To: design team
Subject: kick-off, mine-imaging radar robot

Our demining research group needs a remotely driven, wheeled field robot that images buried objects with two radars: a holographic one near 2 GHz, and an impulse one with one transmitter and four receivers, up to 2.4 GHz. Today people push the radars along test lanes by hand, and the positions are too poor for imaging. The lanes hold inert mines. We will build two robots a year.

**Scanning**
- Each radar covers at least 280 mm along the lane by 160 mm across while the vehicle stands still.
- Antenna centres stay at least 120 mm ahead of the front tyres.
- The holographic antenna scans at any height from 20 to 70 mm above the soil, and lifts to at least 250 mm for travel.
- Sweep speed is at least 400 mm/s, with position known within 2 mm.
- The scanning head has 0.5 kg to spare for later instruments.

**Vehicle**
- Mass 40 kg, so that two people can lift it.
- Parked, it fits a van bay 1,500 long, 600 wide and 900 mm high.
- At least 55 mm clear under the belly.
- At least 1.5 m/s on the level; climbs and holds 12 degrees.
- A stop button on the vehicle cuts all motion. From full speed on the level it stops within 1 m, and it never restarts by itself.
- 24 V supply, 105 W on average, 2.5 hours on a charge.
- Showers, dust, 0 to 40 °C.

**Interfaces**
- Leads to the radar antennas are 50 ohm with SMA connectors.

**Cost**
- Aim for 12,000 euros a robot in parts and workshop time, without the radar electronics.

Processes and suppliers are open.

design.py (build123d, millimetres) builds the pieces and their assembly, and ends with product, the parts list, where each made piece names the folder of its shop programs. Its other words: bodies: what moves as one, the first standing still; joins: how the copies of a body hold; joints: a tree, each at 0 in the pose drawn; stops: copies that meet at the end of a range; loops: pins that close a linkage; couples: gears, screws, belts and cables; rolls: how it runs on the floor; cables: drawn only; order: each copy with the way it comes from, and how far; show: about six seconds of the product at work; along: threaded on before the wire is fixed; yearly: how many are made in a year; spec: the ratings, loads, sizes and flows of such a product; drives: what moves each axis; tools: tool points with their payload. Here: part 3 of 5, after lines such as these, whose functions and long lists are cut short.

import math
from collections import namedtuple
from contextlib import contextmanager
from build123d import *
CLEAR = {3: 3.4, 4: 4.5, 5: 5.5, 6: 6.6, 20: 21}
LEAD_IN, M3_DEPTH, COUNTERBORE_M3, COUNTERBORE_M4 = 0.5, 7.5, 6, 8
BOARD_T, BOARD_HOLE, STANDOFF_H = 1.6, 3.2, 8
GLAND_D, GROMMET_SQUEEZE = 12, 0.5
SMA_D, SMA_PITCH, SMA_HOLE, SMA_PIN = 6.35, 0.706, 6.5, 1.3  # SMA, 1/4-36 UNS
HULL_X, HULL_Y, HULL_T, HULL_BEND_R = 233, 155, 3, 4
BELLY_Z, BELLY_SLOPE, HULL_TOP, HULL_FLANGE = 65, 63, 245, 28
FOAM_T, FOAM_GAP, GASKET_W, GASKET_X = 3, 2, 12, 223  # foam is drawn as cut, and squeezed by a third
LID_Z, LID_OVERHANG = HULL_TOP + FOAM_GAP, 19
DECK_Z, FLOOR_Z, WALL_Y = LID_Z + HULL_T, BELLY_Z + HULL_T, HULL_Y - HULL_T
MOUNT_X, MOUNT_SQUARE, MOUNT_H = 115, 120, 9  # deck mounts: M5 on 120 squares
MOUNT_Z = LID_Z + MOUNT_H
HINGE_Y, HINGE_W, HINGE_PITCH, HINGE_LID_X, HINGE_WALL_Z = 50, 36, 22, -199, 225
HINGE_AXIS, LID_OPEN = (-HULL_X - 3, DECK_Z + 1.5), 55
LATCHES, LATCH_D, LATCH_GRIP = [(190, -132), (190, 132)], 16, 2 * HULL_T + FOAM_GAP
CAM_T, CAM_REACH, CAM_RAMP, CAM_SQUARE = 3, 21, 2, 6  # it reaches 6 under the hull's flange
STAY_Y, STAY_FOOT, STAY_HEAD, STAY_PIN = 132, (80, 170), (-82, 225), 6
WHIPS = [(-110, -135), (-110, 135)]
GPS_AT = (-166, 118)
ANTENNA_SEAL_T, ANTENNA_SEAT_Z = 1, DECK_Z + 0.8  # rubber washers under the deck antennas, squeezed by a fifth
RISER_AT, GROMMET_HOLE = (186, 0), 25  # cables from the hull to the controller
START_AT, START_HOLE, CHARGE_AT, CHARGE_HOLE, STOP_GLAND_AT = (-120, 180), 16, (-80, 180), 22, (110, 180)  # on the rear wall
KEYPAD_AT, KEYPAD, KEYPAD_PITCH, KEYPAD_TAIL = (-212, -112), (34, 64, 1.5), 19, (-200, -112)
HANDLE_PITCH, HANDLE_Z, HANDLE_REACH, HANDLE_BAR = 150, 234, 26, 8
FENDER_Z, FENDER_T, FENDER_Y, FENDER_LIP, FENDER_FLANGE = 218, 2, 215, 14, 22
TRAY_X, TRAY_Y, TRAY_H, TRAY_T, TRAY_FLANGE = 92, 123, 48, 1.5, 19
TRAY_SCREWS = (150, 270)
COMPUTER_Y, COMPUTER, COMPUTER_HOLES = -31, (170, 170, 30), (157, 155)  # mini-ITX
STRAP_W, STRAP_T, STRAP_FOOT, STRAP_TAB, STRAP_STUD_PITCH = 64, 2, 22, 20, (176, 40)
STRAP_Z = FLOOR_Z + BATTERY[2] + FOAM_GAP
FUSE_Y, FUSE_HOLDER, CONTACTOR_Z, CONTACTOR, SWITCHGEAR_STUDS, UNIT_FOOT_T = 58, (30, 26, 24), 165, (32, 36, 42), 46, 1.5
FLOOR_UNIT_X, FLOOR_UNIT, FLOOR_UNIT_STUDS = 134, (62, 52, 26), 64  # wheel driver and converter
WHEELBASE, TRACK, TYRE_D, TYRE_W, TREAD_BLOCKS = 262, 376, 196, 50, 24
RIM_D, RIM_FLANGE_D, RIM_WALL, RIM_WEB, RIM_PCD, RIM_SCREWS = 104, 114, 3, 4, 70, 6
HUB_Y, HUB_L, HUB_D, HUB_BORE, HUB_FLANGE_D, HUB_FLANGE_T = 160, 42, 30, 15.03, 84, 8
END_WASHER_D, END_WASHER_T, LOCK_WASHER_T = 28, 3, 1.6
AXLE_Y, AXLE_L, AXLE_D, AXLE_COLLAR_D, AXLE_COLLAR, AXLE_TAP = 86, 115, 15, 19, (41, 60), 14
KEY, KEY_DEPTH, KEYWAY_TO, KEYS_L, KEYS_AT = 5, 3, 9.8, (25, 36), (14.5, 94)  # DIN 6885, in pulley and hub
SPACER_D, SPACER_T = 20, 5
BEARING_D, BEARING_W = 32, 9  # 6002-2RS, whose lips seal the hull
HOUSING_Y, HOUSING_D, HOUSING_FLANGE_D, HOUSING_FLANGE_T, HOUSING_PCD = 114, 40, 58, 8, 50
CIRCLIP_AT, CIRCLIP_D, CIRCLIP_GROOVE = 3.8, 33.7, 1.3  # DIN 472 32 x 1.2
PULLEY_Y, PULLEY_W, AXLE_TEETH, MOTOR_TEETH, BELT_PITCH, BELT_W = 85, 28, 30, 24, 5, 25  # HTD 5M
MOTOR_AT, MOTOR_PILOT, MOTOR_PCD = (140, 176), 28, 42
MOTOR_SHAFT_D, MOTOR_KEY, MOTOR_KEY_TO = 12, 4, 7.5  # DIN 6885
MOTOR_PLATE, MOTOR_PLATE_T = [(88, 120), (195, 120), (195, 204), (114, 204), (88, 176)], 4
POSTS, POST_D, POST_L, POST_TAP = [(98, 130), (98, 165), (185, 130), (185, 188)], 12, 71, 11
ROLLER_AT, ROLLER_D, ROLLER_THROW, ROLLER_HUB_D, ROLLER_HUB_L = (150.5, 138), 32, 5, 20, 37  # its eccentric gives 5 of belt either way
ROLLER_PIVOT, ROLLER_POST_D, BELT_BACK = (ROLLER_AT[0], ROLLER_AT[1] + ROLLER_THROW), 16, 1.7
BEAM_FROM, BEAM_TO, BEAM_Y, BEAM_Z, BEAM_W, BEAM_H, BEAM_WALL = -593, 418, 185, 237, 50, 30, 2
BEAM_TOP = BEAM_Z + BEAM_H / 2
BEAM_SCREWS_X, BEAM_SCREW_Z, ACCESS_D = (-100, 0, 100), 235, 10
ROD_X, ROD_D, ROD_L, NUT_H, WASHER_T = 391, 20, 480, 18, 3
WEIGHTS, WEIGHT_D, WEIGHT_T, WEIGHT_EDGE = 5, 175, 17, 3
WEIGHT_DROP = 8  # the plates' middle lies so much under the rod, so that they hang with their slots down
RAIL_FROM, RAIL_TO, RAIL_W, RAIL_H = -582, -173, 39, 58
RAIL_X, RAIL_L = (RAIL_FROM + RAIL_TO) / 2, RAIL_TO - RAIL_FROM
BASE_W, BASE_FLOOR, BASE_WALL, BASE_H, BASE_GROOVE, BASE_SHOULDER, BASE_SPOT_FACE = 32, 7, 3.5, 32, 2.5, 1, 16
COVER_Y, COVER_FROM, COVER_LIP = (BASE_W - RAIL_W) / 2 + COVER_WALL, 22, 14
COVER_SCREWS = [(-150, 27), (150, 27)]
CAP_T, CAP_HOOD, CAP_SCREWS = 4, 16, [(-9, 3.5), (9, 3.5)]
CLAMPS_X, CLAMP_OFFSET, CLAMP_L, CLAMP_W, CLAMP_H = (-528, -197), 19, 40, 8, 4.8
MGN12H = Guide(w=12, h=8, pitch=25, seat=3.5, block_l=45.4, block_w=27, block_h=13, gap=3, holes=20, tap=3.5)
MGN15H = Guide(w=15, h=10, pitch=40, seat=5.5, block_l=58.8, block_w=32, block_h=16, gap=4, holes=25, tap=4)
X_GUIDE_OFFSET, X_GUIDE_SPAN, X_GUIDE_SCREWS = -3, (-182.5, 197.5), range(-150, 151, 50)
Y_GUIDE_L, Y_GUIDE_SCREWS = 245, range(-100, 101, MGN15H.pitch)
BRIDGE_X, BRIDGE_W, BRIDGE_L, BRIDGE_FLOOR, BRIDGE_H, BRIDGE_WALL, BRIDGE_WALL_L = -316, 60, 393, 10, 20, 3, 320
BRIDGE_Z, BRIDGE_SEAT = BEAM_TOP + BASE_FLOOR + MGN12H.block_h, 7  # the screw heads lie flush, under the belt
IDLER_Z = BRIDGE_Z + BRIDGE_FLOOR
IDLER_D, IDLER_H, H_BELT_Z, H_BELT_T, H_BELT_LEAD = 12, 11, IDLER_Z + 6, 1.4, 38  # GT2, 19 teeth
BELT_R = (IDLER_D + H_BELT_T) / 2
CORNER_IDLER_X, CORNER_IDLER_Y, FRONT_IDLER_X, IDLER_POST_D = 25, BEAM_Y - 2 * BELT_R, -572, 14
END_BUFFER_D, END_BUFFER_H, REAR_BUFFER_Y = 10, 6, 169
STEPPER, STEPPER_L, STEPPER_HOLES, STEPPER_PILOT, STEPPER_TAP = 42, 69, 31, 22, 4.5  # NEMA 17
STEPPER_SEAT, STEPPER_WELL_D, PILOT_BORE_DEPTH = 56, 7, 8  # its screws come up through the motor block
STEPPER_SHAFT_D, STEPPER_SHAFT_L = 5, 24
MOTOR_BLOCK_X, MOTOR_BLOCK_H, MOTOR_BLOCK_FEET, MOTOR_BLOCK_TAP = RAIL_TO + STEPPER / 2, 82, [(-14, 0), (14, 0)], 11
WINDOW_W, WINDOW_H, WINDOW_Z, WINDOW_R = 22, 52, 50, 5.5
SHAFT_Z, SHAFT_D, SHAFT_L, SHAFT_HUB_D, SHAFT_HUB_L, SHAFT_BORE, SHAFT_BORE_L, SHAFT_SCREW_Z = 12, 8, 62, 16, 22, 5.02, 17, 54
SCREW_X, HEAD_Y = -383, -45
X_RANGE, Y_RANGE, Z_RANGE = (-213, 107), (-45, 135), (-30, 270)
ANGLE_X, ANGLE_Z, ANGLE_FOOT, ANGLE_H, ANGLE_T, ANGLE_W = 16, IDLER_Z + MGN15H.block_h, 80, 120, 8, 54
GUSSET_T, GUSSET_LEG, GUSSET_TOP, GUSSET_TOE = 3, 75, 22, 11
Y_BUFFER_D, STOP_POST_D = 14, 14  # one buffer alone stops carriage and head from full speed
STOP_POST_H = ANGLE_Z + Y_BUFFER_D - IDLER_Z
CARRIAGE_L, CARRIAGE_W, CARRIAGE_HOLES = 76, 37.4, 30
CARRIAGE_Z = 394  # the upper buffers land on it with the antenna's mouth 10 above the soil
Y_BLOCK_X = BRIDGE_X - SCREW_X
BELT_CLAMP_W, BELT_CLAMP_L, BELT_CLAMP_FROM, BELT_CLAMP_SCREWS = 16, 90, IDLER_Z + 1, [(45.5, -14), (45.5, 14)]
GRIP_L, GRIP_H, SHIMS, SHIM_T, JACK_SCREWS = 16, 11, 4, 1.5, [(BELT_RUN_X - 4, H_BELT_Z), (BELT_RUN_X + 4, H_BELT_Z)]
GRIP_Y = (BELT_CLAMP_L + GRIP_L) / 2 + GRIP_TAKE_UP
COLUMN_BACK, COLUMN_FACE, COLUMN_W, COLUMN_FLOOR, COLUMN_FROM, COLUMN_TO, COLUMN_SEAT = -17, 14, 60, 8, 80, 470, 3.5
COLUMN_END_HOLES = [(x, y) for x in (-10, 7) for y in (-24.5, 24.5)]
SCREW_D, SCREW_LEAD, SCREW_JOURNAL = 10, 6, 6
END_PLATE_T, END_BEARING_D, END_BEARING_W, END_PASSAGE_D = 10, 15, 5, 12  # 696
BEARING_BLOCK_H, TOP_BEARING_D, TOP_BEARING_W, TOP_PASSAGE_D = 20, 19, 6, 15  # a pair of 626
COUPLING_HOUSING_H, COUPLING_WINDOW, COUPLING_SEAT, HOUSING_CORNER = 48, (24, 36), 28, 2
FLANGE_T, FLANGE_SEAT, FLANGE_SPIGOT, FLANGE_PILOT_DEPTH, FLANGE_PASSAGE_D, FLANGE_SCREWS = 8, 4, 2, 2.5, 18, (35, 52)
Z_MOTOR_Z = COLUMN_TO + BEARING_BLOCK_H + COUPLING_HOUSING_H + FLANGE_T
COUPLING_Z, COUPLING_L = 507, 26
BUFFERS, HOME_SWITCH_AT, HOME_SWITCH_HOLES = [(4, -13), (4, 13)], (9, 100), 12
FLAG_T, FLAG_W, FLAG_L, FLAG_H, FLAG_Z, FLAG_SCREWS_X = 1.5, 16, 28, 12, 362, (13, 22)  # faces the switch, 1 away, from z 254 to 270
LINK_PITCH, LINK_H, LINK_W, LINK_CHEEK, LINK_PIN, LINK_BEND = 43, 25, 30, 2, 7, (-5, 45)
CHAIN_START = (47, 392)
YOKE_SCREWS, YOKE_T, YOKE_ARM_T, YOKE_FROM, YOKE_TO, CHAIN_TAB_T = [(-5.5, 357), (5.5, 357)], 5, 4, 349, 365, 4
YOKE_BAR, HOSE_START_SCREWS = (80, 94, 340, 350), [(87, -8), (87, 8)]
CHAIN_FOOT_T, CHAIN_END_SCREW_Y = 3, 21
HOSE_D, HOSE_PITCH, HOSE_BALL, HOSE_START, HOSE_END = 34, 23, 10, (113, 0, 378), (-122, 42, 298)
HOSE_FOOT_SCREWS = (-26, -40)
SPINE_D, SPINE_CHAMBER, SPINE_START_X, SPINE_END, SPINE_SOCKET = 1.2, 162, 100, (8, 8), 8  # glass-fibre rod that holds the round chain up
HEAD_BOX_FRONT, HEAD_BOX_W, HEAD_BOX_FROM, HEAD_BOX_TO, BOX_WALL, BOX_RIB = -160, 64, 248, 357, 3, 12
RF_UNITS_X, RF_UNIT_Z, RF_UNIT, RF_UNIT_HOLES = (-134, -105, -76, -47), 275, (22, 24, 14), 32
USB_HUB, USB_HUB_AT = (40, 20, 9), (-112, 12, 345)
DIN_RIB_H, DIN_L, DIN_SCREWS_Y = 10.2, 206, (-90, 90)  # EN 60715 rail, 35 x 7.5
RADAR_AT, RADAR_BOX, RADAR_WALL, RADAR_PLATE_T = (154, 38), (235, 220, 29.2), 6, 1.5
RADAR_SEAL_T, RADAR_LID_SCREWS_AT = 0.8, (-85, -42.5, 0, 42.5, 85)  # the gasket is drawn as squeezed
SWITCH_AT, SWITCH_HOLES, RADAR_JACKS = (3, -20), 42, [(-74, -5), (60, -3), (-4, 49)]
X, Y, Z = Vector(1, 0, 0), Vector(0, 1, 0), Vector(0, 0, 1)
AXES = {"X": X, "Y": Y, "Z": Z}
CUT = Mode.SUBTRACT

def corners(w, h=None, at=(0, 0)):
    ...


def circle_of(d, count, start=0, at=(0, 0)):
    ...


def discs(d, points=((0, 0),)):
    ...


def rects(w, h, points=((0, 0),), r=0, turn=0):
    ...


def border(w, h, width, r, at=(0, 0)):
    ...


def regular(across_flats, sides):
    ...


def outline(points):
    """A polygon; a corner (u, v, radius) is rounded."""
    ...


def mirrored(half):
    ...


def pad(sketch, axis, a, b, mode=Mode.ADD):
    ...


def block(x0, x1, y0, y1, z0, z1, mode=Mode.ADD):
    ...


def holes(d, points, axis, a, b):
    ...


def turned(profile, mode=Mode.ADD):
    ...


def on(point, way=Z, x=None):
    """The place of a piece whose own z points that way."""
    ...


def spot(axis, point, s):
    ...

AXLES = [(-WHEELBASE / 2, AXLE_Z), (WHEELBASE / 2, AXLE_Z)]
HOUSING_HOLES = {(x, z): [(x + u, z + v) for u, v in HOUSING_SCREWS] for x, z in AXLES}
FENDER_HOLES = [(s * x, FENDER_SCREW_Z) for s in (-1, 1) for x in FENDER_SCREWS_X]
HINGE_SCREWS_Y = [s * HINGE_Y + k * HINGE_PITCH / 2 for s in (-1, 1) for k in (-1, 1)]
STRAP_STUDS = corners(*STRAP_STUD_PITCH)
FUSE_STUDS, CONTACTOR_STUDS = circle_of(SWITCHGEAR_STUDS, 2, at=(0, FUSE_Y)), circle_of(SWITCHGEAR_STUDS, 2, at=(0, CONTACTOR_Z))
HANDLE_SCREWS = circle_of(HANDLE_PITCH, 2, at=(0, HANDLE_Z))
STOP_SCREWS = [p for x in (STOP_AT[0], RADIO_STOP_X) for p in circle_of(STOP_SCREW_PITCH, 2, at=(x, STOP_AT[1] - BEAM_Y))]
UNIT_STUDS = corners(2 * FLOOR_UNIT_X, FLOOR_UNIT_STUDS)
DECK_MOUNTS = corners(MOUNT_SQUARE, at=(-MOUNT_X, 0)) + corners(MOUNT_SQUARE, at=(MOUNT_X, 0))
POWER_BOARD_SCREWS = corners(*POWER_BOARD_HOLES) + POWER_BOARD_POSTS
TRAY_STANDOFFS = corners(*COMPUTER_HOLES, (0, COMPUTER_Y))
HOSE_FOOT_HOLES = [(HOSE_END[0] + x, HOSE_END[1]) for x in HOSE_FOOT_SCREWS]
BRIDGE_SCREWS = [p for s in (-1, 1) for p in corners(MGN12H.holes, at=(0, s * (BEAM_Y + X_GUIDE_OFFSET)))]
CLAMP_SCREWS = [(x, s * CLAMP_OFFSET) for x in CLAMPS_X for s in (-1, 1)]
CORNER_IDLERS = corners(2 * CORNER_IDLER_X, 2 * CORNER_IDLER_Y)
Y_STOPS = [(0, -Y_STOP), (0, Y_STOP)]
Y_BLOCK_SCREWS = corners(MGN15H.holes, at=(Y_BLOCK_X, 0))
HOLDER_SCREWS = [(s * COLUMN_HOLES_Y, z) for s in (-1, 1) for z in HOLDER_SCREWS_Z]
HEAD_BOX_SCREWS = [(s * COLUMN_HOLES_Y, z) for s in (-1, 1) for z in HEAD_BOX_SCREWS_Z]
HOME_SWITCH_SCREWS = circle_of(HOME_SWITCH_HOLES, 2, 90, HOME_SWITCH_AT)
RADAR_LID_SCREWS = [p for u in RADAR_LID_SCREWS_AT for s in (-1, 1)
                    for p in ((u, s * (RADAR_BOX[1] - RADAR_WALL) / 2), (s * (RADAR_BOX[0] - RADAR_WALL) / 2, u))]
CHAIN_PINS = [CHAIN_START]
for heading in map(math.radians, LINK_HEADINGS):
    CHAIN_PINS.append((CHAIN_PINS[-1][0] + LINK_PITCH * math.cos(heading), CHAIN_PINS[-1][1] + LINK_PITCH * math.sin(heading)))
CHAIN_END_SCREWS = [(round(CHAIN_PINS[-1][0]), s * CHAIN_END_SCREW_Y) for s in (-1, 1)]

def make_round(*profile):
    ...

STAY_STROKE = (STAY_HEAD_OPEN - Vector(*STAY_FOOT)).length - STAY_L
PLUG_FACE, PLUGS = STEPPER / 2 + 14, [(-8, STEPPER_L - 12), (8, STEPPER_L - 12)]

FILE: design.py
def make_column_rail():
    floor = COLUMN_BACK + COLUMN_FLOOR
    with BuildPart() as p:
        block(COLUMN_BACK, COLUMN_FACE, -COLUMN_W / 2, COLUMN_W / 2, COLUMN_FROM, COLUMN_TO)
        block(floor, COLUMN_FACE, -CARRIAGE_W / 2 - 0.3, CARRIAGE_W / 2 + 0.3, COLUMN_FROM, COLUMN_TO, CUT)
        pad(rects(4, CARRIAGE_W + 4), "Z", COLUMN_FROM, COLUMN_TO, CUT)  # raceways
        holes(4, COLUMN_END_HOLES, "Z", COLUMN_FROM, COLUMN_FROM + 10)
        holes(4, COLUMN_END_HOLES, "Z", COLUMN_TO - 10, COLUMN_TO)
        holes(CLEAR[4], HOLDER_SCREWS + HEAD_BOX_SCREWS, "X", COLUMN_BACK, floor)
        holes(COUNTERBORE_M4, HOLDER_SCREWS + HEAD_BOX_SCREWS, "X", COLUMN_BACK + COLUMN_SEAT, floor)
        holes(3, HOME_SWITCH_SCREWS, "Y", COLUMN_W / 2 - 7, COLUMN_W / 2)
    return p.part


def make_column_carriage():
    h = CARRIAGE_L / 2
    with BuildPart() as p:
        block(COLUMN_BACK + COLUMN_FLOOR + 1, ANGLE_X, -CARRIAGE_W / 2, CARRIAGE_W / 2, -h, h)
        pad(rects(3.94, CARRIAGE_W + 3.94), "Z", -h, h)  # rows of balls
        holes(SCREW_D + 0.06, [(0, 0)], "Z", -h, h)
        holes(5, corners(CARRIAGE_HOLES), "X", ANGLE_X - 10, ANGLE_X)
    return p.part


SCREW_SHOULDER = COLUMN_TO + BEARING_BLOCK_H - 2 * TOP_BEARING_W


def make_ball_screw():
    j, r, thread_end = SCREW_JOURNAL / 2, SCREW_D / 2, COLUMN_TO + BEARING_BLOCK_H + 6
    foot, top = COLUMN_FROM - END_BEARING_W - 1, COUPLING_Z + COUPLING_L / 2 - 1
    return make_round((0, foot), (j, foot), (j, COLUMN_FROM + 1), (r, COLUMN_FROM + 1), (r, SCREW_SHOULDER), (j, SCREW_SHOULDER), (j, thread_end),
                      (STEPPER_SHAFT_D / 2, thread_end), (STEPPER_SHAFT_D / 2, top), (0, top))


def make_coupling():
    with BuildPart() as p:
        turned([(2.5, 0), (8, 0), (8, 10), (7, 10), (7, 16), (8, 16), (8, COUPLING_L), (2.5, COUPLING_L)])
        holes(3, [(0, 5), (0, COUPLING_L - 5)], "X", 0, 8)
    return p.part


def make_home_switch():
    with BuildPart() as p:
        pad(rects(12, 26, r=1), "Z", 0, 7)
        holes(CLEAR[3], circle_of(HOME_SWITCH_HOLES, 2, 90), "Z", 0, 7)
    return p.part


LINK_OUTER, LINK_INNER = LINK_W / 2 - LINK_CHEEK, LINK_W / 2 - LINK_CHEEK - 0.2


def make_chain_link():
    """Eyes at x = 0, pins one pitch on."""
    pitch, h = LINK_PITCH, LINK_H / 2
    with BuildPart() as p:
        for s in (-1, 1):
            for eye, end, a, b in ((0, pitch, LINK_OUTER, LINK_W / 2), (pitch, 0, LINK_INNER - LINK_CHEEK, LINK_INNER)):
                pad(discs(LINK_H, [(eye, 0)]), "Y", s * a, s * b)
                block(eye, end + math.copysign(7, eye - end), s * a, s * b, -h, h)
                holes(LINK_H + 0.8, [(end, 0)], "Y", s * a, s * b)
            block(h + 1, pitch - h - 1, s * LINK_INNER, s * LINK_OUTER, -h, h)
            pad(discs(LINK_PIN, [(pitch, 0)]), "Y", s * LINK_INNER, s * LINK_W / 2)
            block(h + 1, pitch - h - 1, -LINK_OUTER, LINK_OUTER, s * (h - LINK_CHEEK), s * h)  # crossbars
        holes(LINK_PIN + 0.2, [(0, 0)], "Y", -LINK_W / 2, LINK_W / 2)
    return p.part


def make_chain_start():
    x, (pin_x, pin_z) = ANGLE_X + ANGLE_T + YOKE_T, CHAIN_START
    with BuildPart() as p:
        block(x, x + CHAIN_TAB_T, -LINK_INNER, LINK_INNER, YOKE_FROM, pin_z - 14)
        for s in (-1, 1):
            a, b = s * (LINK_INNER - LINK_CHEEK), s * LINK_INNER
            pad(outline([(x, YOKE_FROM), (x + CHAIN_TAB_T, YOKE_FROM), (pin_x + 11, pin_z - 4), (pin_x - 11, pin_z), (x, pin_z - 14)]), "Y", a, b)
            pad(discs(LINK_H, [CHAIN_START]), "Y", a, b)
            pad(discs(LINK_PIN, [CHAIN_START]), "Y", b, s * LINK_W / 2)
        holes(CLEAR[4], YOKE_SCREWS, "X", x, x + CHAIN_TAB_T)
    return p.part


def make_chain_end():
    x, z = CHAIN_PINS[-1]
    with BuildPart() as p:
        pad(rects(LINK_H, 2 * CHAIN_END_SCREW_Y + 10, [(x, 0)], 3), "Z", HEAD_BOX_TO, HEAD_BOX_TO + CHAIN_FOOT_T)
        for s in (-1, 1):
            block(x - LINK_H / 2, x + LINK_H / 2, s * LINK_OUTER, s * LINK_W / 2, HEAD_BOX_TO, z)
            pad(discs(LINK_H, [(x, z)]), "Y", s * LINK_OUTER, s * LINK_W / 2)
        holes(LINK_PIN + 0.2, [(x, z)], "Y", -LINK_W / 2, LINK_W / 2)
        holes(CLEAR[3], CHAIN_END_SCREWS, "Z", HEAD_BOX_TO, HEAD_BOX_TO + CHAIN_FOOT_T)
    return p.part


def ball(d, z, mode=Mode.ADD):
    with Locations((0, 0, z)):
        Sphere(d / 2, -75, 75, mode=mode)


def make_round_link():
    """A link of the three-dimensional chain: socket at z = 0, ball one pitch on, three chambers and three ribs."""
    r, q = HOSE_D / 2, HOSE_PITCH / 4
    with BuildPart() as p:
        turned([(r - 2.7, q - 1.5), (r - 1.5, q - 1.5), (r, q - 0.5), (r, q + 2.5), (r - 1.7, q + 3.5), (r - 1.7, 3 * q - 3.5), (r, 3 * q - 2.5),
                (r, 3 * q + 0.5), (r - 1.5, 3 * q + 1.5), (r - 2.7, 3 * q + 1.5)])
        turned([(0, -2), (6.3, -2), (6.3, 6), (2, 11), (1.6, HOSE_PITCH - 7), (1.6, HOSE_PITCH), (0, HOSE_PITCH)])
        with Locations((0, 0, 2 * q)):
            with PolarLocations(r / 2 - 0.5, 3, 180):
                Box(r - 3.5, 1.4, 9)
        ball(HOSE_BALL, HOSE_PITCH)
        ball(HOSE_BALL + 0.3, 0, CUT)
    return p.part


def make_round_chain_start():
    x, _, z = HOSE_START
    foot = YOKE_BAR[3] - z
    with BuildPart() as p:
        block(YOKE_BAR[0] - x, YOKE_BAR[1] - x, -13, 13, foot, foot + CHAIN_FOOT_T)
        block(YOKE_BAR[0] - x, 3, -3, 3, foot, foot + 8)
        pad(discs(4.6), "Z", foot + 8, 0)
        holes(SPINE_D + 0.1, [(SPINE_START_X - x, 0)], "Z", foot, foot + SPINE_SOCKET)
        ball(HOSE_BALL, 0)
        holes(CLEAR[3], [(u - x, v) for u, v in HOSE_START_SCREWS], "Z", foot, foot + CHAIN_FOOT_T)
    return p.part


def make_round_chain_foot():
    foot, spine = MOUNT_Z + HULL_T - HOSE_END[2], [SPINE_END]
    with BuildPart() as p:
        block(HOSE_FOOT_SCREWS[1] - 6, 7, -7, 7, foot, foot + CHAIN_FOOT_T)
        pad(discs(12.6), "Z", foot, 2)
        pad(discs(14, spine), "Z", foot, foot + SPINE_SOCKET)
        holes(SPINE_D + 0.1, spine, "Z", foot, foot + SPINE_SOCKET)
        pad(outline([(0, 0), (-10, 6), (-10, -10), (-5, -10)]), "Z", 0, 2, CUT)  # the chain leans into this notch at full reach
        ball(HOSE_BALL + 0.3, 0, CUT)
        holes(CLEAR[4], [(x, 0) for x in HOSE_FOOT_SCREWS], "Z", foot, foot + CHAIN_FOOT_T)
    return p.part


# Bought: electronics

def make_sma_jack(barrel):
    pin, r = SMA_PIN / 2, SMA_D / 2
    with BuildPart() as p:
        turned([(0, -barrel - 4), (pin, -barrel - 4), (pin, -barrel), (r, -barrel), (r, 4), (4, 4), (4, 8), (3, 8), (3, 15), (0, 15)])
        pad(regular(8, 6), "Z", 0, 2)
    return p.part


RF_PORTS = {"Circulator": 3, "Demodulator": 4, "Directional coupler": 3, "Oscillator": 2}


def make_rf_unit(ports):
    width, length, height = RF_UNIT
    with BuildPart() as p:
        pad(rects(width, RF_UNIT_HOLES + 8, r=2), "Z", 0, BOARD_T)
        pad(rects(width, length), "Z", BOARD_T, height)
        pad(discs(6, circle_of(14, ports, 90)), "Z", height, height + 8)
        holes(BOARD_HOLE, circle_of(RF_UNIT_HOLES, 2, 90), "Z", 0, BOARD_T)
    return p.part


SWITCH_PORTS = [(-12, -6), (-12, 6), (-3, -6), (-3, 6), (10, 0)]


def make_receiver_switch():
    with BuildPart() as p:
        pad(rects(SWITCH_HOLES + 10, 24, r=1), "Z", 0, 8)
        pad(discs(6.5, SWITCH_PORTS), "Z", 8, 18)
        holes(CLEAR[3], circle_of(SWITCH_HOLES, 2), "Z", 0, 8)
    return p.part


def make_sensor(size, windows):
    with BuildPart() as p:
        pad(rects(*size[:2], r=2), "Z", -size[2], 0)
        holes(3, [(0, 0)], "Z", -5, 0)
        holes(9, [(0, y) for y in windows], "Z", -size[2], 1 - size[2])
    return p.part


def make_radar_gasket():
    with BuildPart() as p:
        pad(border(*RADAR_BOX[:2], RADAR_WALL, 1), "Z", 0, RADAR_SEAL_T)
        holes(3, RADAR_LID_SCREWS, "Z", 0, RADAR_SEAL_T)
    return p.part


def make_usb_hub():
    with BuildPart() as p:
        pad(rects(*USB_HUB[:2], r=2), "Z", 0, USB_HUB[2])
    return p.part


def make_din_rail():
    with BuildPart() as p:
        pad(outline(mirrored([(13.5, 0), (13.5, 6.5), (17.5, 6.5), (17.5, 7.5), (12.5, 7.5), (12.5, 1)])), "Y", -DIN_L / 2, DIN_L / 2)
        holes(CLEAR[3], [(0, y) for y in DIN_SCREWS_Y], "Z", 0, 1)
    return p.part


def din_foot(width):
    pad(outline(mirrored([(17.6, 1), (17.6, 4), (17, 5.6), (17, 6.45), (17.55, 6.45), (17.55, 7.5)])), "Y", -width / 2, width / 2, CUT)


def make_motion_controller():
    with BuildPart() as p:
        pad(outline(mirrored([(53, 1), (53, 36), (32, 36), (28, 49)])), "Y", -65, 65)
        din_foot(130)
        pad(rects(12, 118, [(-44, 0), (44, 0)]), "Z", 36, 46)  # terminal strips
        pad(rects(4, 3, [(x, 8 * k) for x in (-44, 44) for k in range(-6, 7)]), "Z", 42, 46, CUT)
        pad(rects(14, 16, [(10, -42), (10, -18)]), "Z", 39, 49, CUT)  # Ethernet
        pad(rects(6, 14, [(-12, -42), (-12, -18)]), "Z", 41, 49, CUT)  # USB
        pad(rects(18, 9, [(0, 8)], 2), "Z", 49, 55)  # serial
    return p.part


def make_stepper_drive():
    with BuildPart() as p:
        pad(outline(mirrored([(50, 1), (50, 48), (34, 48), (34, 62)])), "Y", -11, 11)
        din_foot(22)
    return p.part


# Where each copy goes, in the order of assembly

PLACES, BODIES, JOINS, STEPS, CARRIERS = {}, {"vehicle": []}, [], [[]], ["vehicle"]
HEAD, ORIGIN = Pos(SCREW_X, HEAD_Y, 0), Pos(0, 0, 0)
SIDES = {"left": -1, "right": 1}
AXLE_END = (("Lock washer M6", 0), ("Button screw M6x16", LOCK_WASHER_T))


def numbers(v):
    return [round(c, 4) for c in Vector(v)]


def at(frame, *point):
    return (frame * Pos(*point)).position


def place(piece, places, body=None, join=None):
    """Names new copies of a piece. join: (the copy that holds them, how)."""
    names = []
    for where in places if isinstance(places, list) else [places]:
        PLACES.setdefault(piece, []).append(where)
        names.append(f"{piece}-{len(PLACES[piece])}")
    BODIES.setdefault(body or CARRIERS[-1], []).extend(names)
    JOINS.extend([name, *join] for name in names if join)
    return names


def put(names, way=Z, travel=40):
    STEPS[-1].append({"put": names, "in_place": way} if isinstance(way, str) else {"put": names, "from": numbers(way), "travel": travel})
    return names[0]


def fit(piece, places, way=Z, travel=40, body=None, join=None):
    return put(place(piece, places, body, join), way, travel)


def fasten(piece, points, axis, level, frame=ORIGIN, body=None, join=None, travel=25, behind=False):
    """Screws, nuts and inserts on a face that looks along axis, such as "+Z"; behind: pressed in from the sheet's other side.

    Every thread in metal that has no lock nut gets medium thread locker.
    """
    places = [frame * on(spot(axis[1], p, level), AXES[axis[1]] * int(axis[0] + "1")) for p in points]
    return fit(piece, places, places[0].z_axis.direction * (-1 if behind else 1), travel, body, join)


def bearing(size, where, way, travel, shaft, shaft_body, seat, seat_body):
    put(place(f"Bearing {size} inner", where, shaft_body, (shaft, "press")) + place(f"Bearing {size} outer", where, seat_body, (seat, "press")), way, travel)


@contextmanager
def bench(name, way=Z, travel=100, path=None):
    """What is fitted inside is built aside, and then goes on as one."""
    STEPS.append([])
    yield
    steps = STEPS.pop()
    move = {"path": [numbers(v) for v in path]} if path else {"from": numbers(way), "travel": travel}
    STEPS[-1] += [{"group": name, "steps": steps}, {"put": ["@" + name], **move}]


@contextmanager
def carried_by(body):
    CARRIERS.append(body)
    yield
    CARRIERS.pop()


JOINTS, COUPLES, DRIVES, LOOPS, STOPS, WHEELS = [], [], [], [], [], []


def joint(name, kind, base, moves, where, axis, **more):
    JOINTS.append({"name": name, "type": kind, "on": base, "moves": moves, "at": numbers(where), "axis": numbers(axis), **more})


def half_turn(side):
    """Both sides share their pieces: the left one is the right one turned about the vehicle's middle."""
    return Rot(0, 0, 90 - 90 * side)

def fit_hull():
    tub = fit("Hull tub", ORIGIN)
    fasten("Clinch nut M4", [(y, HINGE_WALL_Z) for y in HINGE_SCREWS_Y], "+X", HULL_T - HULL_X, join=(tub, "press"))
    fasten("Stud M4x12", STRAP_STUDS + UNIT_STUDS, "+Z", BELLY_Z, join=(tub, "press"), behind=True)
    fasten("Stud M4x12", CONTACTOR_STUDS, "+X", -HULL_X, join=(tub, "press"), behind=True)
    for name, s in SIDES.items():
        with bench(f"{name} hull side", Y * s, 40):
            wall = fit(f"{name.title()} hull side", half_turn(s) * Pos(0, WALL_Y, 0), join=(tub, "weld"))  # TIG, from outside
            fasten("Clinch nut M4", FENDER_HOLES, "-Y", WALL_Y, half_turn(s), join=(wall, "press"))
    for piece, where, d in (("Charge socket", CHARGE_AT, CHARGE_HOLE), ("Start button", START_AT, START_HOLE), ("Cable gland", STOP_GLAND_AT, GLAND_D)):
        fasten(piece, [where], "+X", HULL_X)
        fasten(f"Panel nut M{d}", [where], "-X", HULL_X - HULL_T)
    fasten("Contactor", [(0, CONTACTOR_Z)], "+X", HULL_T - HULL_X)
    fasten("Lock nut M4", CONTACTOR_STUDS, "+X", HULL_T - HULL_X + UNIT_FOOT_T)


def fit_axle(wheel, side, axle):
    frame, out = half_turn(side), Y * side

    def along(y, way=Y):
        return frame * on(spot("Y", axle, y), way)
    with bench(f"{wheel} cartridge", path=[out * -50, Z * 200]):
        housing = fit("Bearing housing", along(HOUSING_Y))
        with bench(f"{wheel} axle", -out, 100):
            shaft = fit("Axle", along(AXLE_Y), body=wheel)
            bearing(6002, along(AXLE_Y + AXLE_COLLAR[0] - BEARING_W), -out, 40, shaft, wheel, housing, "vehicle")
            bearing(6002, along(AXLE_Y + AXLE_COLLAR[1]), out, 60, shaft, wheel, housing, "vehicle")
        fit("Circlip", along(HOUSING_Y + CIRCLIP_AT), -out, 30)
        fit("Axle spacer", along(PULLEY_Y + PULLEY_W), -out, 30, wheel)
        fit("Key", along(AXLE_Y + KEYS_AT[0]), X * side, 20, wheel, (shaft, "press"))
        pulley = fit("Axle pulley", along(PULLEY_Y), -out, 30, wheel)
        fit("End washer", along(PULLEY_Y, -Y), -out, 20, wheel)
        for piece, above in AXLE_END:
            fasten(piece, [axle], "-Y", PULLEY_Y - END_WASHER_T - above, frame, wheel)
    fasten("Button screw M4x10", HOUSING_HOLES[axle], "+Y", HULL_Y, frame)
    joint(wheel, "hinge", "vehicle", wheel, along(HULL_Y).position, -Y)
    return shaft, pulley


def fit_wheel(wheel, side, axle, shaft):
    frame, out = half_turn(side), Y * side

    def along(y, way=Y):
        return frame * on(spot("Y", axle, y), way)
    fit("Axle spacer", along(HUB_Y - SPACER_T), out, 60, wheel)
    fit("Hub key", along(AXLE_Y + KEYS_AT[1]), X * side, 20, wheel, (shaft, "press"))
    with bench(wheel, out, 70):
        fit("Wheel hub", along(HUB_Y), body=wheel)
        rim = fit("Rim half", along(TRACK / 2, -Y), out, 50, wheel)
        WHEELS.append([wheel, fit("Tyre", along(TRACK / 2), out, 60, wheel, (rim, "press"))])
        fit("Rim half", along(TRACK / 2), out, 50, wheel)
        fasten("Cap screw M4x16", circle_of(RIM_PCD, RIM_SCREWS, 30, axle), "+Y", TRACK / 2 + RIM_WEB, frame, wheel, travel=45)
    fit("End washer", along(HUB_Y + HUB_L), out, 30, wheel)
    for piece, above in AXLE_END:
        fasten(piece, [axle], "+Y", HUB_Y + HUB_L + END_WASHER_T + above, frame, wheel, travel=30)


def fit_wheel_drive(name, side, fitted):
    frame, out, rotor = half_turn(side), Y * side, f"{name} wheel motor"
    plate_y, idler = WALL_Y - POST_L - MOTOR_PLATE_T, f"{name} tension roller"

    def along(y, axis=MOTOR_AT):
        return frame * on(spot("Y", axis, y), Y)
    with bench(f"{name} gearmotor", path=[out * -2, Z * 150]):
        fit("Motor plate", frame * Pos(0, plate_y, 0))
        roller = place("Tension roller", along(PULLEY_Y + (PULLEY_W - BELT_W) / 2, ROLLER_AT), idler)
        put(place("Roller hub", along(WALL_Y - POST_L, ROLLER_AT)) + roller, out, 60)
        fasten("Roller post", [ROLLER_PIVOT], "+Y", WALL_Y - POST_L + ROLLER_HUB_L, frame)
        fasten("Cap screw M6x50", [ROLLER_PIVOT], "-Y", plate_y, frame, travel=55)
        motor = place("Gearmotor", along(plate_y)) + place("Gearmotor shaft", along(plate_y), rotor)
        put(motor, -out, 50)
        fasten("Button screw M5x12", circle_of(MOTOR_PCD, 4, 45, MOTOR_AT), "+Y", plate_y + MOTOR_PLATE_T, frame)
        pinion = fit("Motor pulley", along(PULLEY_Y), out, 40, rotor)
        fasten("Set screw M4x6", [(0, PULLEY_W + 5)], "+X", MOTOR_KEY_TO + 6, along(PULLEY_Y), rotor)
        fasten("Motor post", POSTS, "+Y", WALL_Y - POST_L, frame)
        fasten("Button screw M5x12", POSTS, "-Y", plate_y, frame)
    belt = fit("Wheel belt", frame * Pos(0, PULLEY_Y + PULLEY_W / 2, 0), "threaded")  # endless: laid on with the roller turned back
    fasten("Button screw M5x12", POSTS, "+Y", HULL_Y, frame)
    fasten("Button screw M6x12", [ROLLER_PIVOT], "+Y", HULL_Y, frame)
    far, near = [wheel for wheel in fitted if wheel.startswith(name)]
    joint(rotor, "hinge", "vehicle", rotor, along(plate_y).position, -Y)
    COUPLES.append({"follows": rotor, "drive": near, "between": [pinion, fitted[near][1]], "belt": belt})
    COUPLES.append({"follows": far, "drive": near, "between": [fitted[far][1], fitted[near][1]], "belt": belt})
    joint(idler, "hinge", "vehicle", idler, along(PULLEY_Y + PULLEY_W / 2, ROLLER_AT).position, -Y)
    COUPLES.append({"follows": idler, "drive": near, "between": [roller[0], fitted[near][1]], "belt": belt, "crossed": True})
    # 0.61 N m x 16 x 30/24 x 0.8; 2 m/s. The driver's ramps stay within 0.1 g and the brakes (6.3 N m a side) within 0.3 g, and the
    # computer drives only with the bridge parked, so the robot doesn't tip.
    DRIVES.append({"joint": near, "by": motor, "rated": 9.8, "peak": 20, "speed": 1170, "brake": True})


def fit_vehicle():
    fit_hull()
    wheels = [(f"{name} {'front' if axle[0] * side < 0 else 'rear'} wheel", side, axle) for name, side in SIDES.items() for axle in AXLES]
    fitted = {wheel[0]: fit_axle(*wheel) for wheel in wheels}
    fit("Wheel driver", Pos(-FLOOR_UNIT_X, 0, FLOOR_Z), Z, 200)
    fit("Converter", Pos(FLOOR_UNIT_X, 0, FLOOR_Z), Z, 200)
    fasten("Lock nut M4", UNIT_STUDS, "+Z", FLOOR_Z + UNIT_FOOT_T)
    for name, side in SIDES.items():
        fit_wheel_drive(name, side, fitted)
    fit("Battery", Pos(0, 0, FLOOR_Z), Z, 200)
    with bench("battery strap", Z, 200):
        strap = fit("Battery strap", Pos(0, 0, FLOOR_Z))
        fasten("Standoff M3x8", POWER_BOARD_SCREWS, "+Z", STRAP_Z, join=(strap, "press"), behind=True)
        fasten("Stud M4x12", FUSE_STUDS, "+Z", STRAP_Z, join=(strap, "press"), behind=True)
        fit("Battery pad", Pos(0, 0, STRAP_Z - FOAM_T), -Z, 90, join=(strap, "glue"))
    fasten("Lock nut M4", STRAP_STUDS, "+Z", FLOOR_Z + STRAP_T)
    fit("Main fuse", Pos(0, FUSE_Y, STRAP_Z + STRAP_T), Z, 100)
    fasten("Lock nut M4", FUSE_STUDS, "+Z", STRAP_Z + STRAP_T + UNIT_FOOT_T)
    fit("Power board", Pos(0, 0, STRAP_Z + STANDOFF_H), Z, 100)  # its fuses and plugs lie open once the lid is up
    fasten("Button screw M3x8", POWER_BOARD_SCREWS, "+Z", STRAP_Z + STANDOFF_H + BOARD_T)
    for s in SIDES.values():
        fit("Fender", half_turn(s) * Pos(0, 0, FENDER_Z), Z, 70)
    for s in SIDES.values():
        fasten("Button screw M4x8", FENDER_HOLES, "+Y", HULL_Y + FENDER_T, half_turn(s))
    fasten("Handle", [(0, HANDLE_Z)], "-X", -HULL_X)
    fasten("Button screw M4x10", HANDLE_SCREWS, "+X", HULL_T - HULL_X, travel=45)
    return [(*wheel, fitted[wheel[0]][0]) for wheel in wheels]


def fit_stepper(piece, where, body, rotor, shaft_x, grip):
    motor = place(piece, where, body) + place(piece + " shaft", on(where.position, -Z, shaft_x), rotor)
    put(motor, Z, 40)
    fasten(f"Cap screw M3x{grip + 4}", corners(STEPPER_HOLES), "-Z", -grip, where, body, travel=90)
    joint(rotor, "hinge", body, rotor, where.position, Z)
    return motor


def fasten_guide(screw, points, level, frame, body, guide_block, way):
    """The block is pushed along that way to reach the screws under it."""
    middle = PLACES[guide_block.rpartition("-")[0]][-1].position
    for covered in (False, True):
        fasten(screw, [p for p in points if (abs((at(frame, *p) - middle).dot(way)) < 33) == covered], "+Z", level, frame, body)
    STEPS[-1][-1]["aside"] = {guide_block: numbers(way * 70)}


def fit_side_frame(name, side):
    middle, foot, rotor, out = Pos(0, side * BEAM_Y, BEAM_Z), Pos(MOTOR_BLOCK_X, side * BEAM_Y, BEAM_TOP), f"{name} gantry motor", Y * side
    rail, guide = Pos(RAIL_X, side * BEAM_Y, BEAM_TOP), Pos(RAIL_X, side * (BEAM_Y + X_GUIDE_OFFSET), BEAM_TOP + BASE_FLOOR)
    shaft_at, pulley_at = on(at(foot, 0, 0, SHAFT_Z), Z, out), on((MOTOR_BLOCK_X, side * BEAM_Y, IDLER_Z), Z, out)
    with bench(f"{name} side frame", out, 120):
        beam = fit(f"{name.title()} beam", middle)
        fasten("Rivet nut M6", [(x, BEAM_SCREW_Z) for x in BEAM_SCREWS_X], "-Y", BEAM_Y - BEAM_W / 2, half_turn(side), join=(beam, "crimp"))
        fasten("Rivet nut M3", CLAMP_SCREWS, "+Z", BEAM_H / 2, middle, join=(beam, "crimp"))
        if side > 0:
            fasten("Rivet nut M4", STOP_SCREWS, "+Z", BEAM_H / 2, middle, join=(beam, "crimp"))
        fasten("Beam plug", [(0, 0)], "-X", BEAM_FROM, middle, join=(beam, "press"))
        fasten("Beam plug", [(0, 0)], "+X", BEAM_TO, middle, join=(beam, "press"))
        with bench(f"{name} gantry drive"):
            lantern = fit("Motor block", foot * half_turn(side))
            fit("Gantry pulley", pulley_at, out, 40, rotor)
            shaft = fit("Drive shaft", shaft_at, Z, 80, rotor)
            bearing(688, shaft_at, -Z, 25, shaft, rotor, lantern, "vehicle")
            motor = fit_stepper("Gantry stepper", foot * Pos(0, 0, MOTOR_BLOCK_H), "vehicle", rotor, out, MOTOR_BLOCK_H - STEPPER_SEAT)
            fasten("Set screw M3x4", [(0, 13)], "+X", SHAFT_D / 2 + 4, pulley_at, rotor)
            fasten("Set screw M3x5", [(0, SHAFT_SCREW_Z)], "+X", 7, shaft_at, rotor)
            for way in (out, X):
                fit("Window cover", on(at(foot, 0, 0, WINDOW_Z) + way * (STEPPER / 2), way), way, 20, join=(lantern, "snap"))
        fasten("Cap screw M5x12", MOTOR_BLOCK_FEET, "-Z", -BEAM_WALL, foot, travel=45)
        fit("Rail base", rail * half_turn(side))  # it floats in its clamps until the bridge, run from end to end, has set the rails parallel
        for s in (-1, 1):
            fit("Foot clamp", [Pos(x, side * BEAM_Y + s * CLAMP_OFFSET, BEAM_TOP) * half_turn(s) for x in CLAMPS_X], Y * s, 20)
        fasten("Cap screw M3x12", CLAMP_SCREWS, "+Z", BEAM_H / 2 + CLAMP_H, middle, travel=15)
        guide_block = place("X guide block", guide * Pos(BRIDGE_X - RAIL_X, 0, 0), "bridge")
        put(place("X guide rail", guide) + guide_block)
        fasten_guide("Cap screw M3x8", [(x, 0) for x in X_GUIDE_SCREWS], MGN12H.seat, guide, "vehicle", guide_block[0], X)
        fit("Side bracket", half_turn(side), -Z)
        fasten("Bracket sleeve", [(x, BEAM_SCREW_Z) for x in BEAM_SCREWS_X], "-Y", BEAM_Y - BEAM_W / 2, half_turn(side))
    fasten("Cap screw M6x20", [(x, BEAM_SCREW_Z) for x in BEAM_SCREWS_X], "-Y", WALL_Y, half_turn(side))
    return motor


def fit_counterweight():
    rod, stack = [(ROD_X, BEAM_Z)], WEIGHTS * WEIGHT_T / 2
    with bench("counterweight", Y, 100):
        fasten("Threaded rod", rod, "+Y", ROD_L / 2)
        for k in range(WEIGHTS):  # the last plate is turned round, so that both flat faces look out
            s = 1 if k < WEIGHTS - 1 else -1
            fit("Weight plate", on((ROD_X, (k + 0.5) * WEIGHT_T - stack, BEAM_Z - WEIGHT_DROP), Y * s, X * s), Z, 200)
        for axis, s in (("-Y", -1), ("+Y", 1)):
            fasten("Washer M20", rod, axis, s * stack, travel=210)
            fasten("Nut M20", rod, axis, s * (stack + WASHER_T), travel=210)
            if s > 0:  # locks the nut that is eased to lift the plates off
                fasten("Nut M20", rod, axis, stack + WASHER_T + NUT_H, travel=210)
            fasten("Nut M20", rod, axis, s * (BEAM_Y - BEAM_W / 2 - NUT_H), travel=110)


def fit_lid():
    tray_at, foot, head = Pos(0, 0, LID_Z - TRAY_H), Vector(spot("Y", STAY_FOOT, STAY_Y)), Vector(spot("Y", STAY_HEAD, STAY_Y))
    stay_at = on(foot, head - foot, Y.cross(head - foot))
    with bench("lid", Z, 240):
        lid = fit("Lid", Pos(0, 0, LID_Z))
        fasten("Standoff M5x9", DECK_MOUNTS[:4], "+Z", LID_Z, join=(lid, "press"), behind=True)
        fasten("Standoff M5x14", DECK_MOUNTS[4:], "+Z", LID_Z, join=(lid, "press"), behind=True)
        fasten("Clinch nut M4", [(HINGE_LID_X, y) for y in HINGE_SCREWS_Y], "-Z", LID_Z, join=(lid, "press"))
        gasket = fit("Lid gasket", Pos(0, 0, LID_Z - FOAM_T), -Z, join=(lid, "glue"))
        fasten("Grommet 25", [RISER_AT], "+Z", DECK_Z)
        fasten("Riser seal", [RISER_AT], "+Z", DECK_Z, join=(lid, "glue"))
        fasten("Antenna seal", WHIPS + [GPS_AT], "+Z", DECK_Z)
        fasten("Whip antenna", WHIPS, "+Z", ANTENNA_SEAT_Z)
        fasten("GPS antenna", [GPS_AT], "+Z", ANTENNA_SEAT_Z)
        fasten("SMA nut", WHIPS + [GPS_AT], "-Z", LID_Z)
        fasten("Keypad", [KEYPAD_AT], "+Z", DECK_Z, join=(lid, "glue"))
        cams = [fit_latch(f"{name} latch", point, side) for (name, side), point in zip(SIDES.items(), LATCHES)]
        with bench("tray", -Z, 60):
            tray = fit("Tray", tray_at)
            fasten("Standoff M3x8", TRAY_STANDOFFS, "+Z", 0, tray_at, join=(tray, "press"), behind=True)
            fasten("Clinch nut M4", corners(*TRAY_SCREWS), "-Z", LID_Z - TRAY_T, join=(tray, "press"))
            stay = place("Stay tube", stay_at, "stay tube") + place("Stay rod", stay_at, "stay rod")
            put(stay + place("Hull pivot", on(spot("Y", STAY_FOOT, WALL_Y), -Y), "vehicle")
                + place("Tray pivot", on(spot("Y", STAY_HEAD, TRAY_Y + TRAY_T / 2), Y)), Y)
            fasten("Button screw M4x8", [STAY_HEAD], "-Y", TRAY_Y - TRAY_T / 2)
            fit("Computer", tray_at * Pos(0, COMPUTER_Y, STANDOFF_H), Z, 60)
            fasten("Button screw M3x8", TRAY_STANDOFFS, "+Z", STANDOFF_H + BOARD_T, tray_at)
        fasten("Button screw M4x8", corners(*TRAY_SCREWS), "+Z", DECK_Z)
    STEPS[-1][-1] = {"put": ["@lid"], "path": [[-6.5, 0, 0], [0, 0, 240]]}  # it goes down 6.5 ahead of its place, then slides back with its cams under the hull's flange
    fasten("Button screw M4x8", [STAY_FOOT], "+Y", HULL_Y, body="vehicle")
    for s in (-1, 1):
        put(place("Hinge wall leaf", Pos(0, s * HINGE_Y, 0), "vehicle") + place("Hinge lid leaf", Pos(0, s * HINGE_Y, 0)))
    fasten("Button screw M4x8", [(HINGE_LID_X, y) for y in HINGE_SCREWS_Y], "+Z", DECK_Z + 2)
    fasten("Button screw M4x8", [(y, HINGE_WALL_Z) for y in HINGE_SCREWS_Y], "-X", -HULL_X - 2, body="vehicle")
    with bench("deck plate"):
        plate = fit("Deck plate", Pos(-MOUNT_X, 0, MOUNT_Z))
        fasten("Clinch nut M4", HOSE_FOOT_HOLES, "-Z", MOUNT_Z, join=(plate, "press"))
    fasten("Button screw M5x12", DECK_MOUNTS[:4], "+Z", MOUNT_Z + HULL_T)
    # To reach battery, belts and fuses: run the bridge forward, pull the router's two plugs and turn both latches.
    joint("lid", "hinge", "vehicle", "lid", spot("Y", HINGE_AXIS, 0), -Y, range=[0, LID_OPEN], holds_by=stay,
          after={"scan x": -180, "scan y": 0, **{cam: 90 for cam in cams}})
    joint("stay pivot", "hinge", "vehicle", "stay tube", foot, Y)
    joint("stay", "slide", "stay tube", "stay rod", head, (head - foot).normalized(), range=[0, STAY_STROKE], holds_by=stay)
    LOOPS.append({"between": ["stay rod", "lid"], "at": numbers(head), "axis": [0, 1, 0]})
    STOPS.extend([{"joint": "lid", "at": 0, "between": [gasket, "Hull tub-1"]}, {"joint": "lid", "at": LID_OPEN, "between": stay}])


def fit_latch(name, point, side):
    where = Pos(*point, DECK_Z)
    latch = place("Latch body", where) + place("Latch spindle", where, name)
    put(latch)
    fasten("Panel nut M16", [point], "-Z", LID_Z)
    fit("Latch cam", where * Pos(0, 0, -LATCH_GRIP), -Z, body=name)
    fasten("Button screw M4x8", [point], "-Z", DECK_Z - LATCH_GRIP - CAM_T, body=name)
    joint(name, "hinge", "lid", name, where.position, Z * -side, range=[0, 90], holds_by=latch)
    return name


def fit_idler(piece, name, point, body):
    where = Pos(*point, IDLER_Z)
    put(place(piece, where, name) + place(piece + " sleeve", where, body))
    joint(name, "hinge", body, name, where.position, Z)
    return name


def fit_gantry(motors):
    bridge, turn = Pos(BRIDGE_X, 0, BRIDGE_Z), Rot(0, 0, 90)
    channel = fit("Bridge", bridge, Z, 60, "bridge")
    x_buffers = [fasten("End buffer", [(-y, BRIDGE_FLOOR / 2), (y, BRIDGE_FLOOR / 2)], axis, s * BRIDGE_W / 2, bridge, "bridge", (channel, "glue"), behind=True)
                 for axis, s, y in (("+X", -1, BEAM_Y), ("-X", 1, REAR_BUFFER_Y))]
    fasten("Cap screw M3x10", BRIDGE_SCREWS, "+Z", BRIDGE_SEAT, bridge, "bridge")
    guide_block = place("Y guide block", Pos(BRIDGE_X, HEAD_Y, IDLER_Z) * turn, "carriage")
    put(place("Y guide rail", Pos(BRIDGE_X, 0, IDLER_Z) * turn, "bridge") + guide_block)
    fasten_guide("Cap screw M3x12", [(0, y) for y in Y_GUIDE_SCREWS], BRIDGE_FLOOR + MGN15H.seat, bridge, "bridge", guide_block[0], Y)
    y_posts = [fasten("Stop post", [point], "+Z", BRIDGE_FLOOR, bridge, "bridge") for point in Y_STOPS]
    fasten("Cap screw M4x40", Y_STOPS, "+Z", BRIDGE_FLOOR + STOP_POST_H, bridge, "bridge", travel=45)
    # Homing, at low current until the encoders stand: x onto its front buffers, where the array is ahead of the beams at any height;
    # then y onto its left buffer; only then z, up to its switch.
    joint("scan x", "slide", "vehicle", "bridge", bridge.position, X, range=X_RANGE, after={"lid": 0})
    joint("scan y", "slide", "bridge", "carriage", (BRIDGE_X, HEAD_Y, ANGLE_Z), Y, range=Y_RANGE, after={"lid": 0})
    with bench("carriage bracket"):
        angle = fit("Carriage angle", HEAD, body="carriage")
        left, right = (HEAD * Pos(ANGLE_X, s * (ANGLE_W + GUSSET_T) / 2, ANGLE_Z) for s in SIDES.values())
        flag, screws = HEAD * on((ANGLE_X, ANGLE_W / 2 + GUSSET_T, FLAG_Z), Y), [(x, 0) for x in FLAG_SCREWS_X]
        left_gusset = fit("Left gusset", left, -Y, 20, "carriage", (angle, "weld"))  # TIG, from outside
        with bench("right gusset", Y, 20):
            gusset = fit("Right gusset", right, body="carriage", join=(angle, "weld"))
            fasten("Clinch nut M3", screws, "-Z", -GUSSET_T, flag, "carriage", (gusset, "press"))
        fit("Home flag", flag, Y, 20, "carriage")
        fasten("Button screw M3x6", screws, "+Z", FLAG_T, flag, "carriage")
        y_buffers = [fasten("Y buffer", [(Y_BLOCK_X, ANGLE_Z + Y_BUFFER_D / 2)], axis, s * (ANGLE_W / 2 + GUSSET_T), HEAD, "carriage", (seat, "glue"), behind=True)
                     for axis, s, seat in (("+Y", -1, left_gusset), ("-Y", 1, gusset))]
        with bench("belt clamp", -Z, 20):
            clamp = fit("Belt clamp", HEAD, body="carriage")
            for axis, s in (("-Y", -1), ("+Y", 1)):
                fasten("Insert M3", JACK_SCREWS, axis, s * BELT_CLAMP_L / 2, HEAD, "carriage", (clamp, "press"))
        fasten("Tapping screw 2.9x16", BELT_CLAMP_SCREWS, "+Z", ANGLE_Z + ANGLE_T, HEAD, "carriage")
    for piece, above in (("Spring washer M3", 0), ("Cap screw M3x12", 1)):
        fasten(piece, Y_BLOCK_SCREWS, "+Z", ANGLE_Z + ANGLE_T + above, HEAD, "carriage")
    for axis, s in (("-Y", -1), ("+Y", 1)):  # the screws tension the belt to 40 N; each shim taken out adds 9 N
        for k in range(SHIMS):
            fit("Belt shim", HEAD * Pos(0, s * (BELT_CLAMP_L / 2 + (k + 0.5) * SHIM_T), 0), Z, 30, "carriage")
        fit("Belt grip", HEAD * Pos(0, s * GRIP_Y, 0), Z, 30, "carriage")
        fasten("Cap screw M3x30", JACK_SCREWS, axis, s * (GRIP_Y + GRIP_L / 2), HEAD, "carriage", travel=32)

    def belted(wheel, axis, sense, lead=H_BELT_LEAD):
        COUPLES.append({"follows": wheel, "drive": axis, "ratio": sense * 360 / lead, "cable": True})
    x_posts = []
    for name, side in SIDES.items():
        front = (FRONT_IDLER_X, side * BEAM_Y)
        x_posts.append(fasten("Idler post", [front], "+Z", BEAM_TOP + BASE_FLOOR))
        belted(fit_idler("Toothed idler", f"{name} end idler", front, "vehicle"), "scan x", side)
        fasten("Cap screw M4x40", [front], "+Z", IDLER_Z + IDLER_H, travel=45)
        for end, s in (("front", -1), ("rear", 1)):
            corner = (BRIDGE_X + s * CORNER_IDLER_X, side * CORNER_IDLER_Y)
            belted(fit_idler("Idler", f"{name} {end} idler", corner, "bridge"), "scan y", 1, 2 * math.pi * BELT_R)
    for axis, ends, buffers, struck in (("scan x", X_RANGE, x_buffers, (x_posts[0], "Motor block-1")), ("scan y", Y_RANGE, y_buffers, y_posts)):
        STOPS.extend({"joint": axis, "at": end, "between": pair} for end, *pair in zip(ends, buffers, struck))
    belted("left gantry motor", "scan x", -1)
    belted("right gantry motor", "scan y", -1)
    fasten("Cap screw M4x20", CORNER_IDLERS, "+Z", BRIDGE_FLOOR + IDLER_H, bridge, "bridge")
    for side in SIDES.values():
        y = side * (BEAM_Y + COVER_Y)
        cap, cover = Pos(RAIL_FROM, y, BEAM_TOP), Pos(RAIL_X + CAP_HOOD / 2, y, BEAM_TOP) * half_turn(side)
        fit("Rail cover", cover, Z, 50)
        fasten("Button screw M3x6", COVER_SCREWS, "+Y", RAIL_W / 2, cover)
        fit("Rail cap", cap, -X, 50)
        fasten("Button screw M3x10", CAP_SCREWS, "-X", -CAP_T, cap)
    # One motor's share, as on a diagonal: 0.36 N m running and 0.5 N m holding on a pitch radius of 6.05
    DRIVES.append({"joint": "scan x", "by": motors["left"], "with": "scan y", "rated": 60, "peak": 82, "speed": 500, "brake": True})
    DRIVES.append({"joint": "scan y", "by": motors["right"], "with": "scan x", "rated": 60, "peak": 82, "speed": 500, "brake": True})


def fit_z_slide():
    top, rotor = COLUMN_TO + BEARING_BLOCK_H, "z screw"
    nut, screw = place("Column carriage", HEAD * Pos(0, 0, CARRIAGE_Z), "carriage"), place("Ball screw", HEAD, rotor)
    put(place("Column rail", HEAD, "head") + nut + screw)
    with bench("column foot", -Z, 30):
        plate = fit("Column end plate", HEAD * Pos(0, 0, COLUMN_FROM), body="head")
        bearing(696, HEAD * Pos(0, 0, COLUMN_FROM - END_BEARING_W), Z, 20, screw[0], rotor, plate, "head")
        fasten("Buffer", BUFFERS, "-Z", COLUMN_FROM, HEAD, "head", (plate, "glue"), behind=True)
    fasten("Cap screw M4x16", COLUMN_END_HOLES, "-Z", COLUMN_FROM - END_PLATE_T, HEAD, "head")
    with bench("bearing block", Z, 60):
        seat = fit("Bearing block", HEAD * Pos(0, 0, COLUMN_TO), body="head")
        fasten("Buffer", BUFFERS, "+Z", COLUMN_TO, HEAD, "head", (seat, "glue"), behind=True)
    for k in range(2):
        bearing(626, HEAD * Pos(0, 0, SCREW_SHOULDER + k * TOP_BEARING_W), Z, 50, screw[0], rotor, seat, "head")
    fasten("Thin nut M6", [(0, 0)], "+Z", top, HEAD, rotor, travel=40)
    fit("Coupling housing", HEAD * Pos(0, 0, top), Z, 40, "head")
    fasten("Cap screw M4x55", COLUMN_END_HOLES, "+Z", top + COUPLING_SEAT, HEAD, "head", travel=90)
    fit("Coupling", HEAD * Pos(0, 0, COUPLING_Z), Z, 50, rotor)
    with bench("column motor", Z, 40):
        fit("Motor flange", HEAD * Pos(0, 0, Z_MOTOR_Z - FLANGE_T), body="head")
        motor = fit_stepper("Column stepper", HEAD * Location((0, 0, Z_MOTOR_Z), (0, 0, -90)), "head", rotor, X, FLANGE_T - FLANGE_SEAT)
    fasten("Cap screw M3x14", corners(*FLANGE_SCREWS), "+Z", Z_MOTOR_Z, HEAD, "head", travel=18)
    fasten("Set screw M3x5", [(0, COUPLING_Z + 5)], "+X", 7.5, HEAD, rotor)
    fasten("Set screw M3x5", [(0, COUPLING_Z + COUPLING_L - 5)], "+X", 7, HEAD, rotor)
    fasten("Short plug", PLUGS, "+X", PLUG_FACE, PLACES["Column stepper"][0], "head")
    fasten("Home switch", [HOME_SWITCH_AT], "+Y", COLUMN_W / 2, HEAD, "head")
    fasten("Cap screw M3x12", HOME_SWITCH_SCREWS, "+Y", COLUMN_W / 2 + 7, HEAD, "head")
    # The whole x and y field is free up to 34 (antenna 79 above the soil) and from 205. In between, the array is level with the
    # beams, and the controller keeps it within 12 of the middle or ahead of their ends.
    joint("scan z", "slide", "carriage", "head", at(HEAD, 0, 0, CARRIAGE_Z), Z, range=Z_RANGE)
    COUPLES.append({"follows": rotor, "drive": "scan z", "ratio": 360 / SCREW_LEAD, "between": screw + nut, "unit": True})
    DRIVES.append({"joint": "scan z", "by": motor, "rated": 150, "peak": 235, "speed": 100, "brake": True})  # 0.16 and 0.25 N m, lead 6, 90%
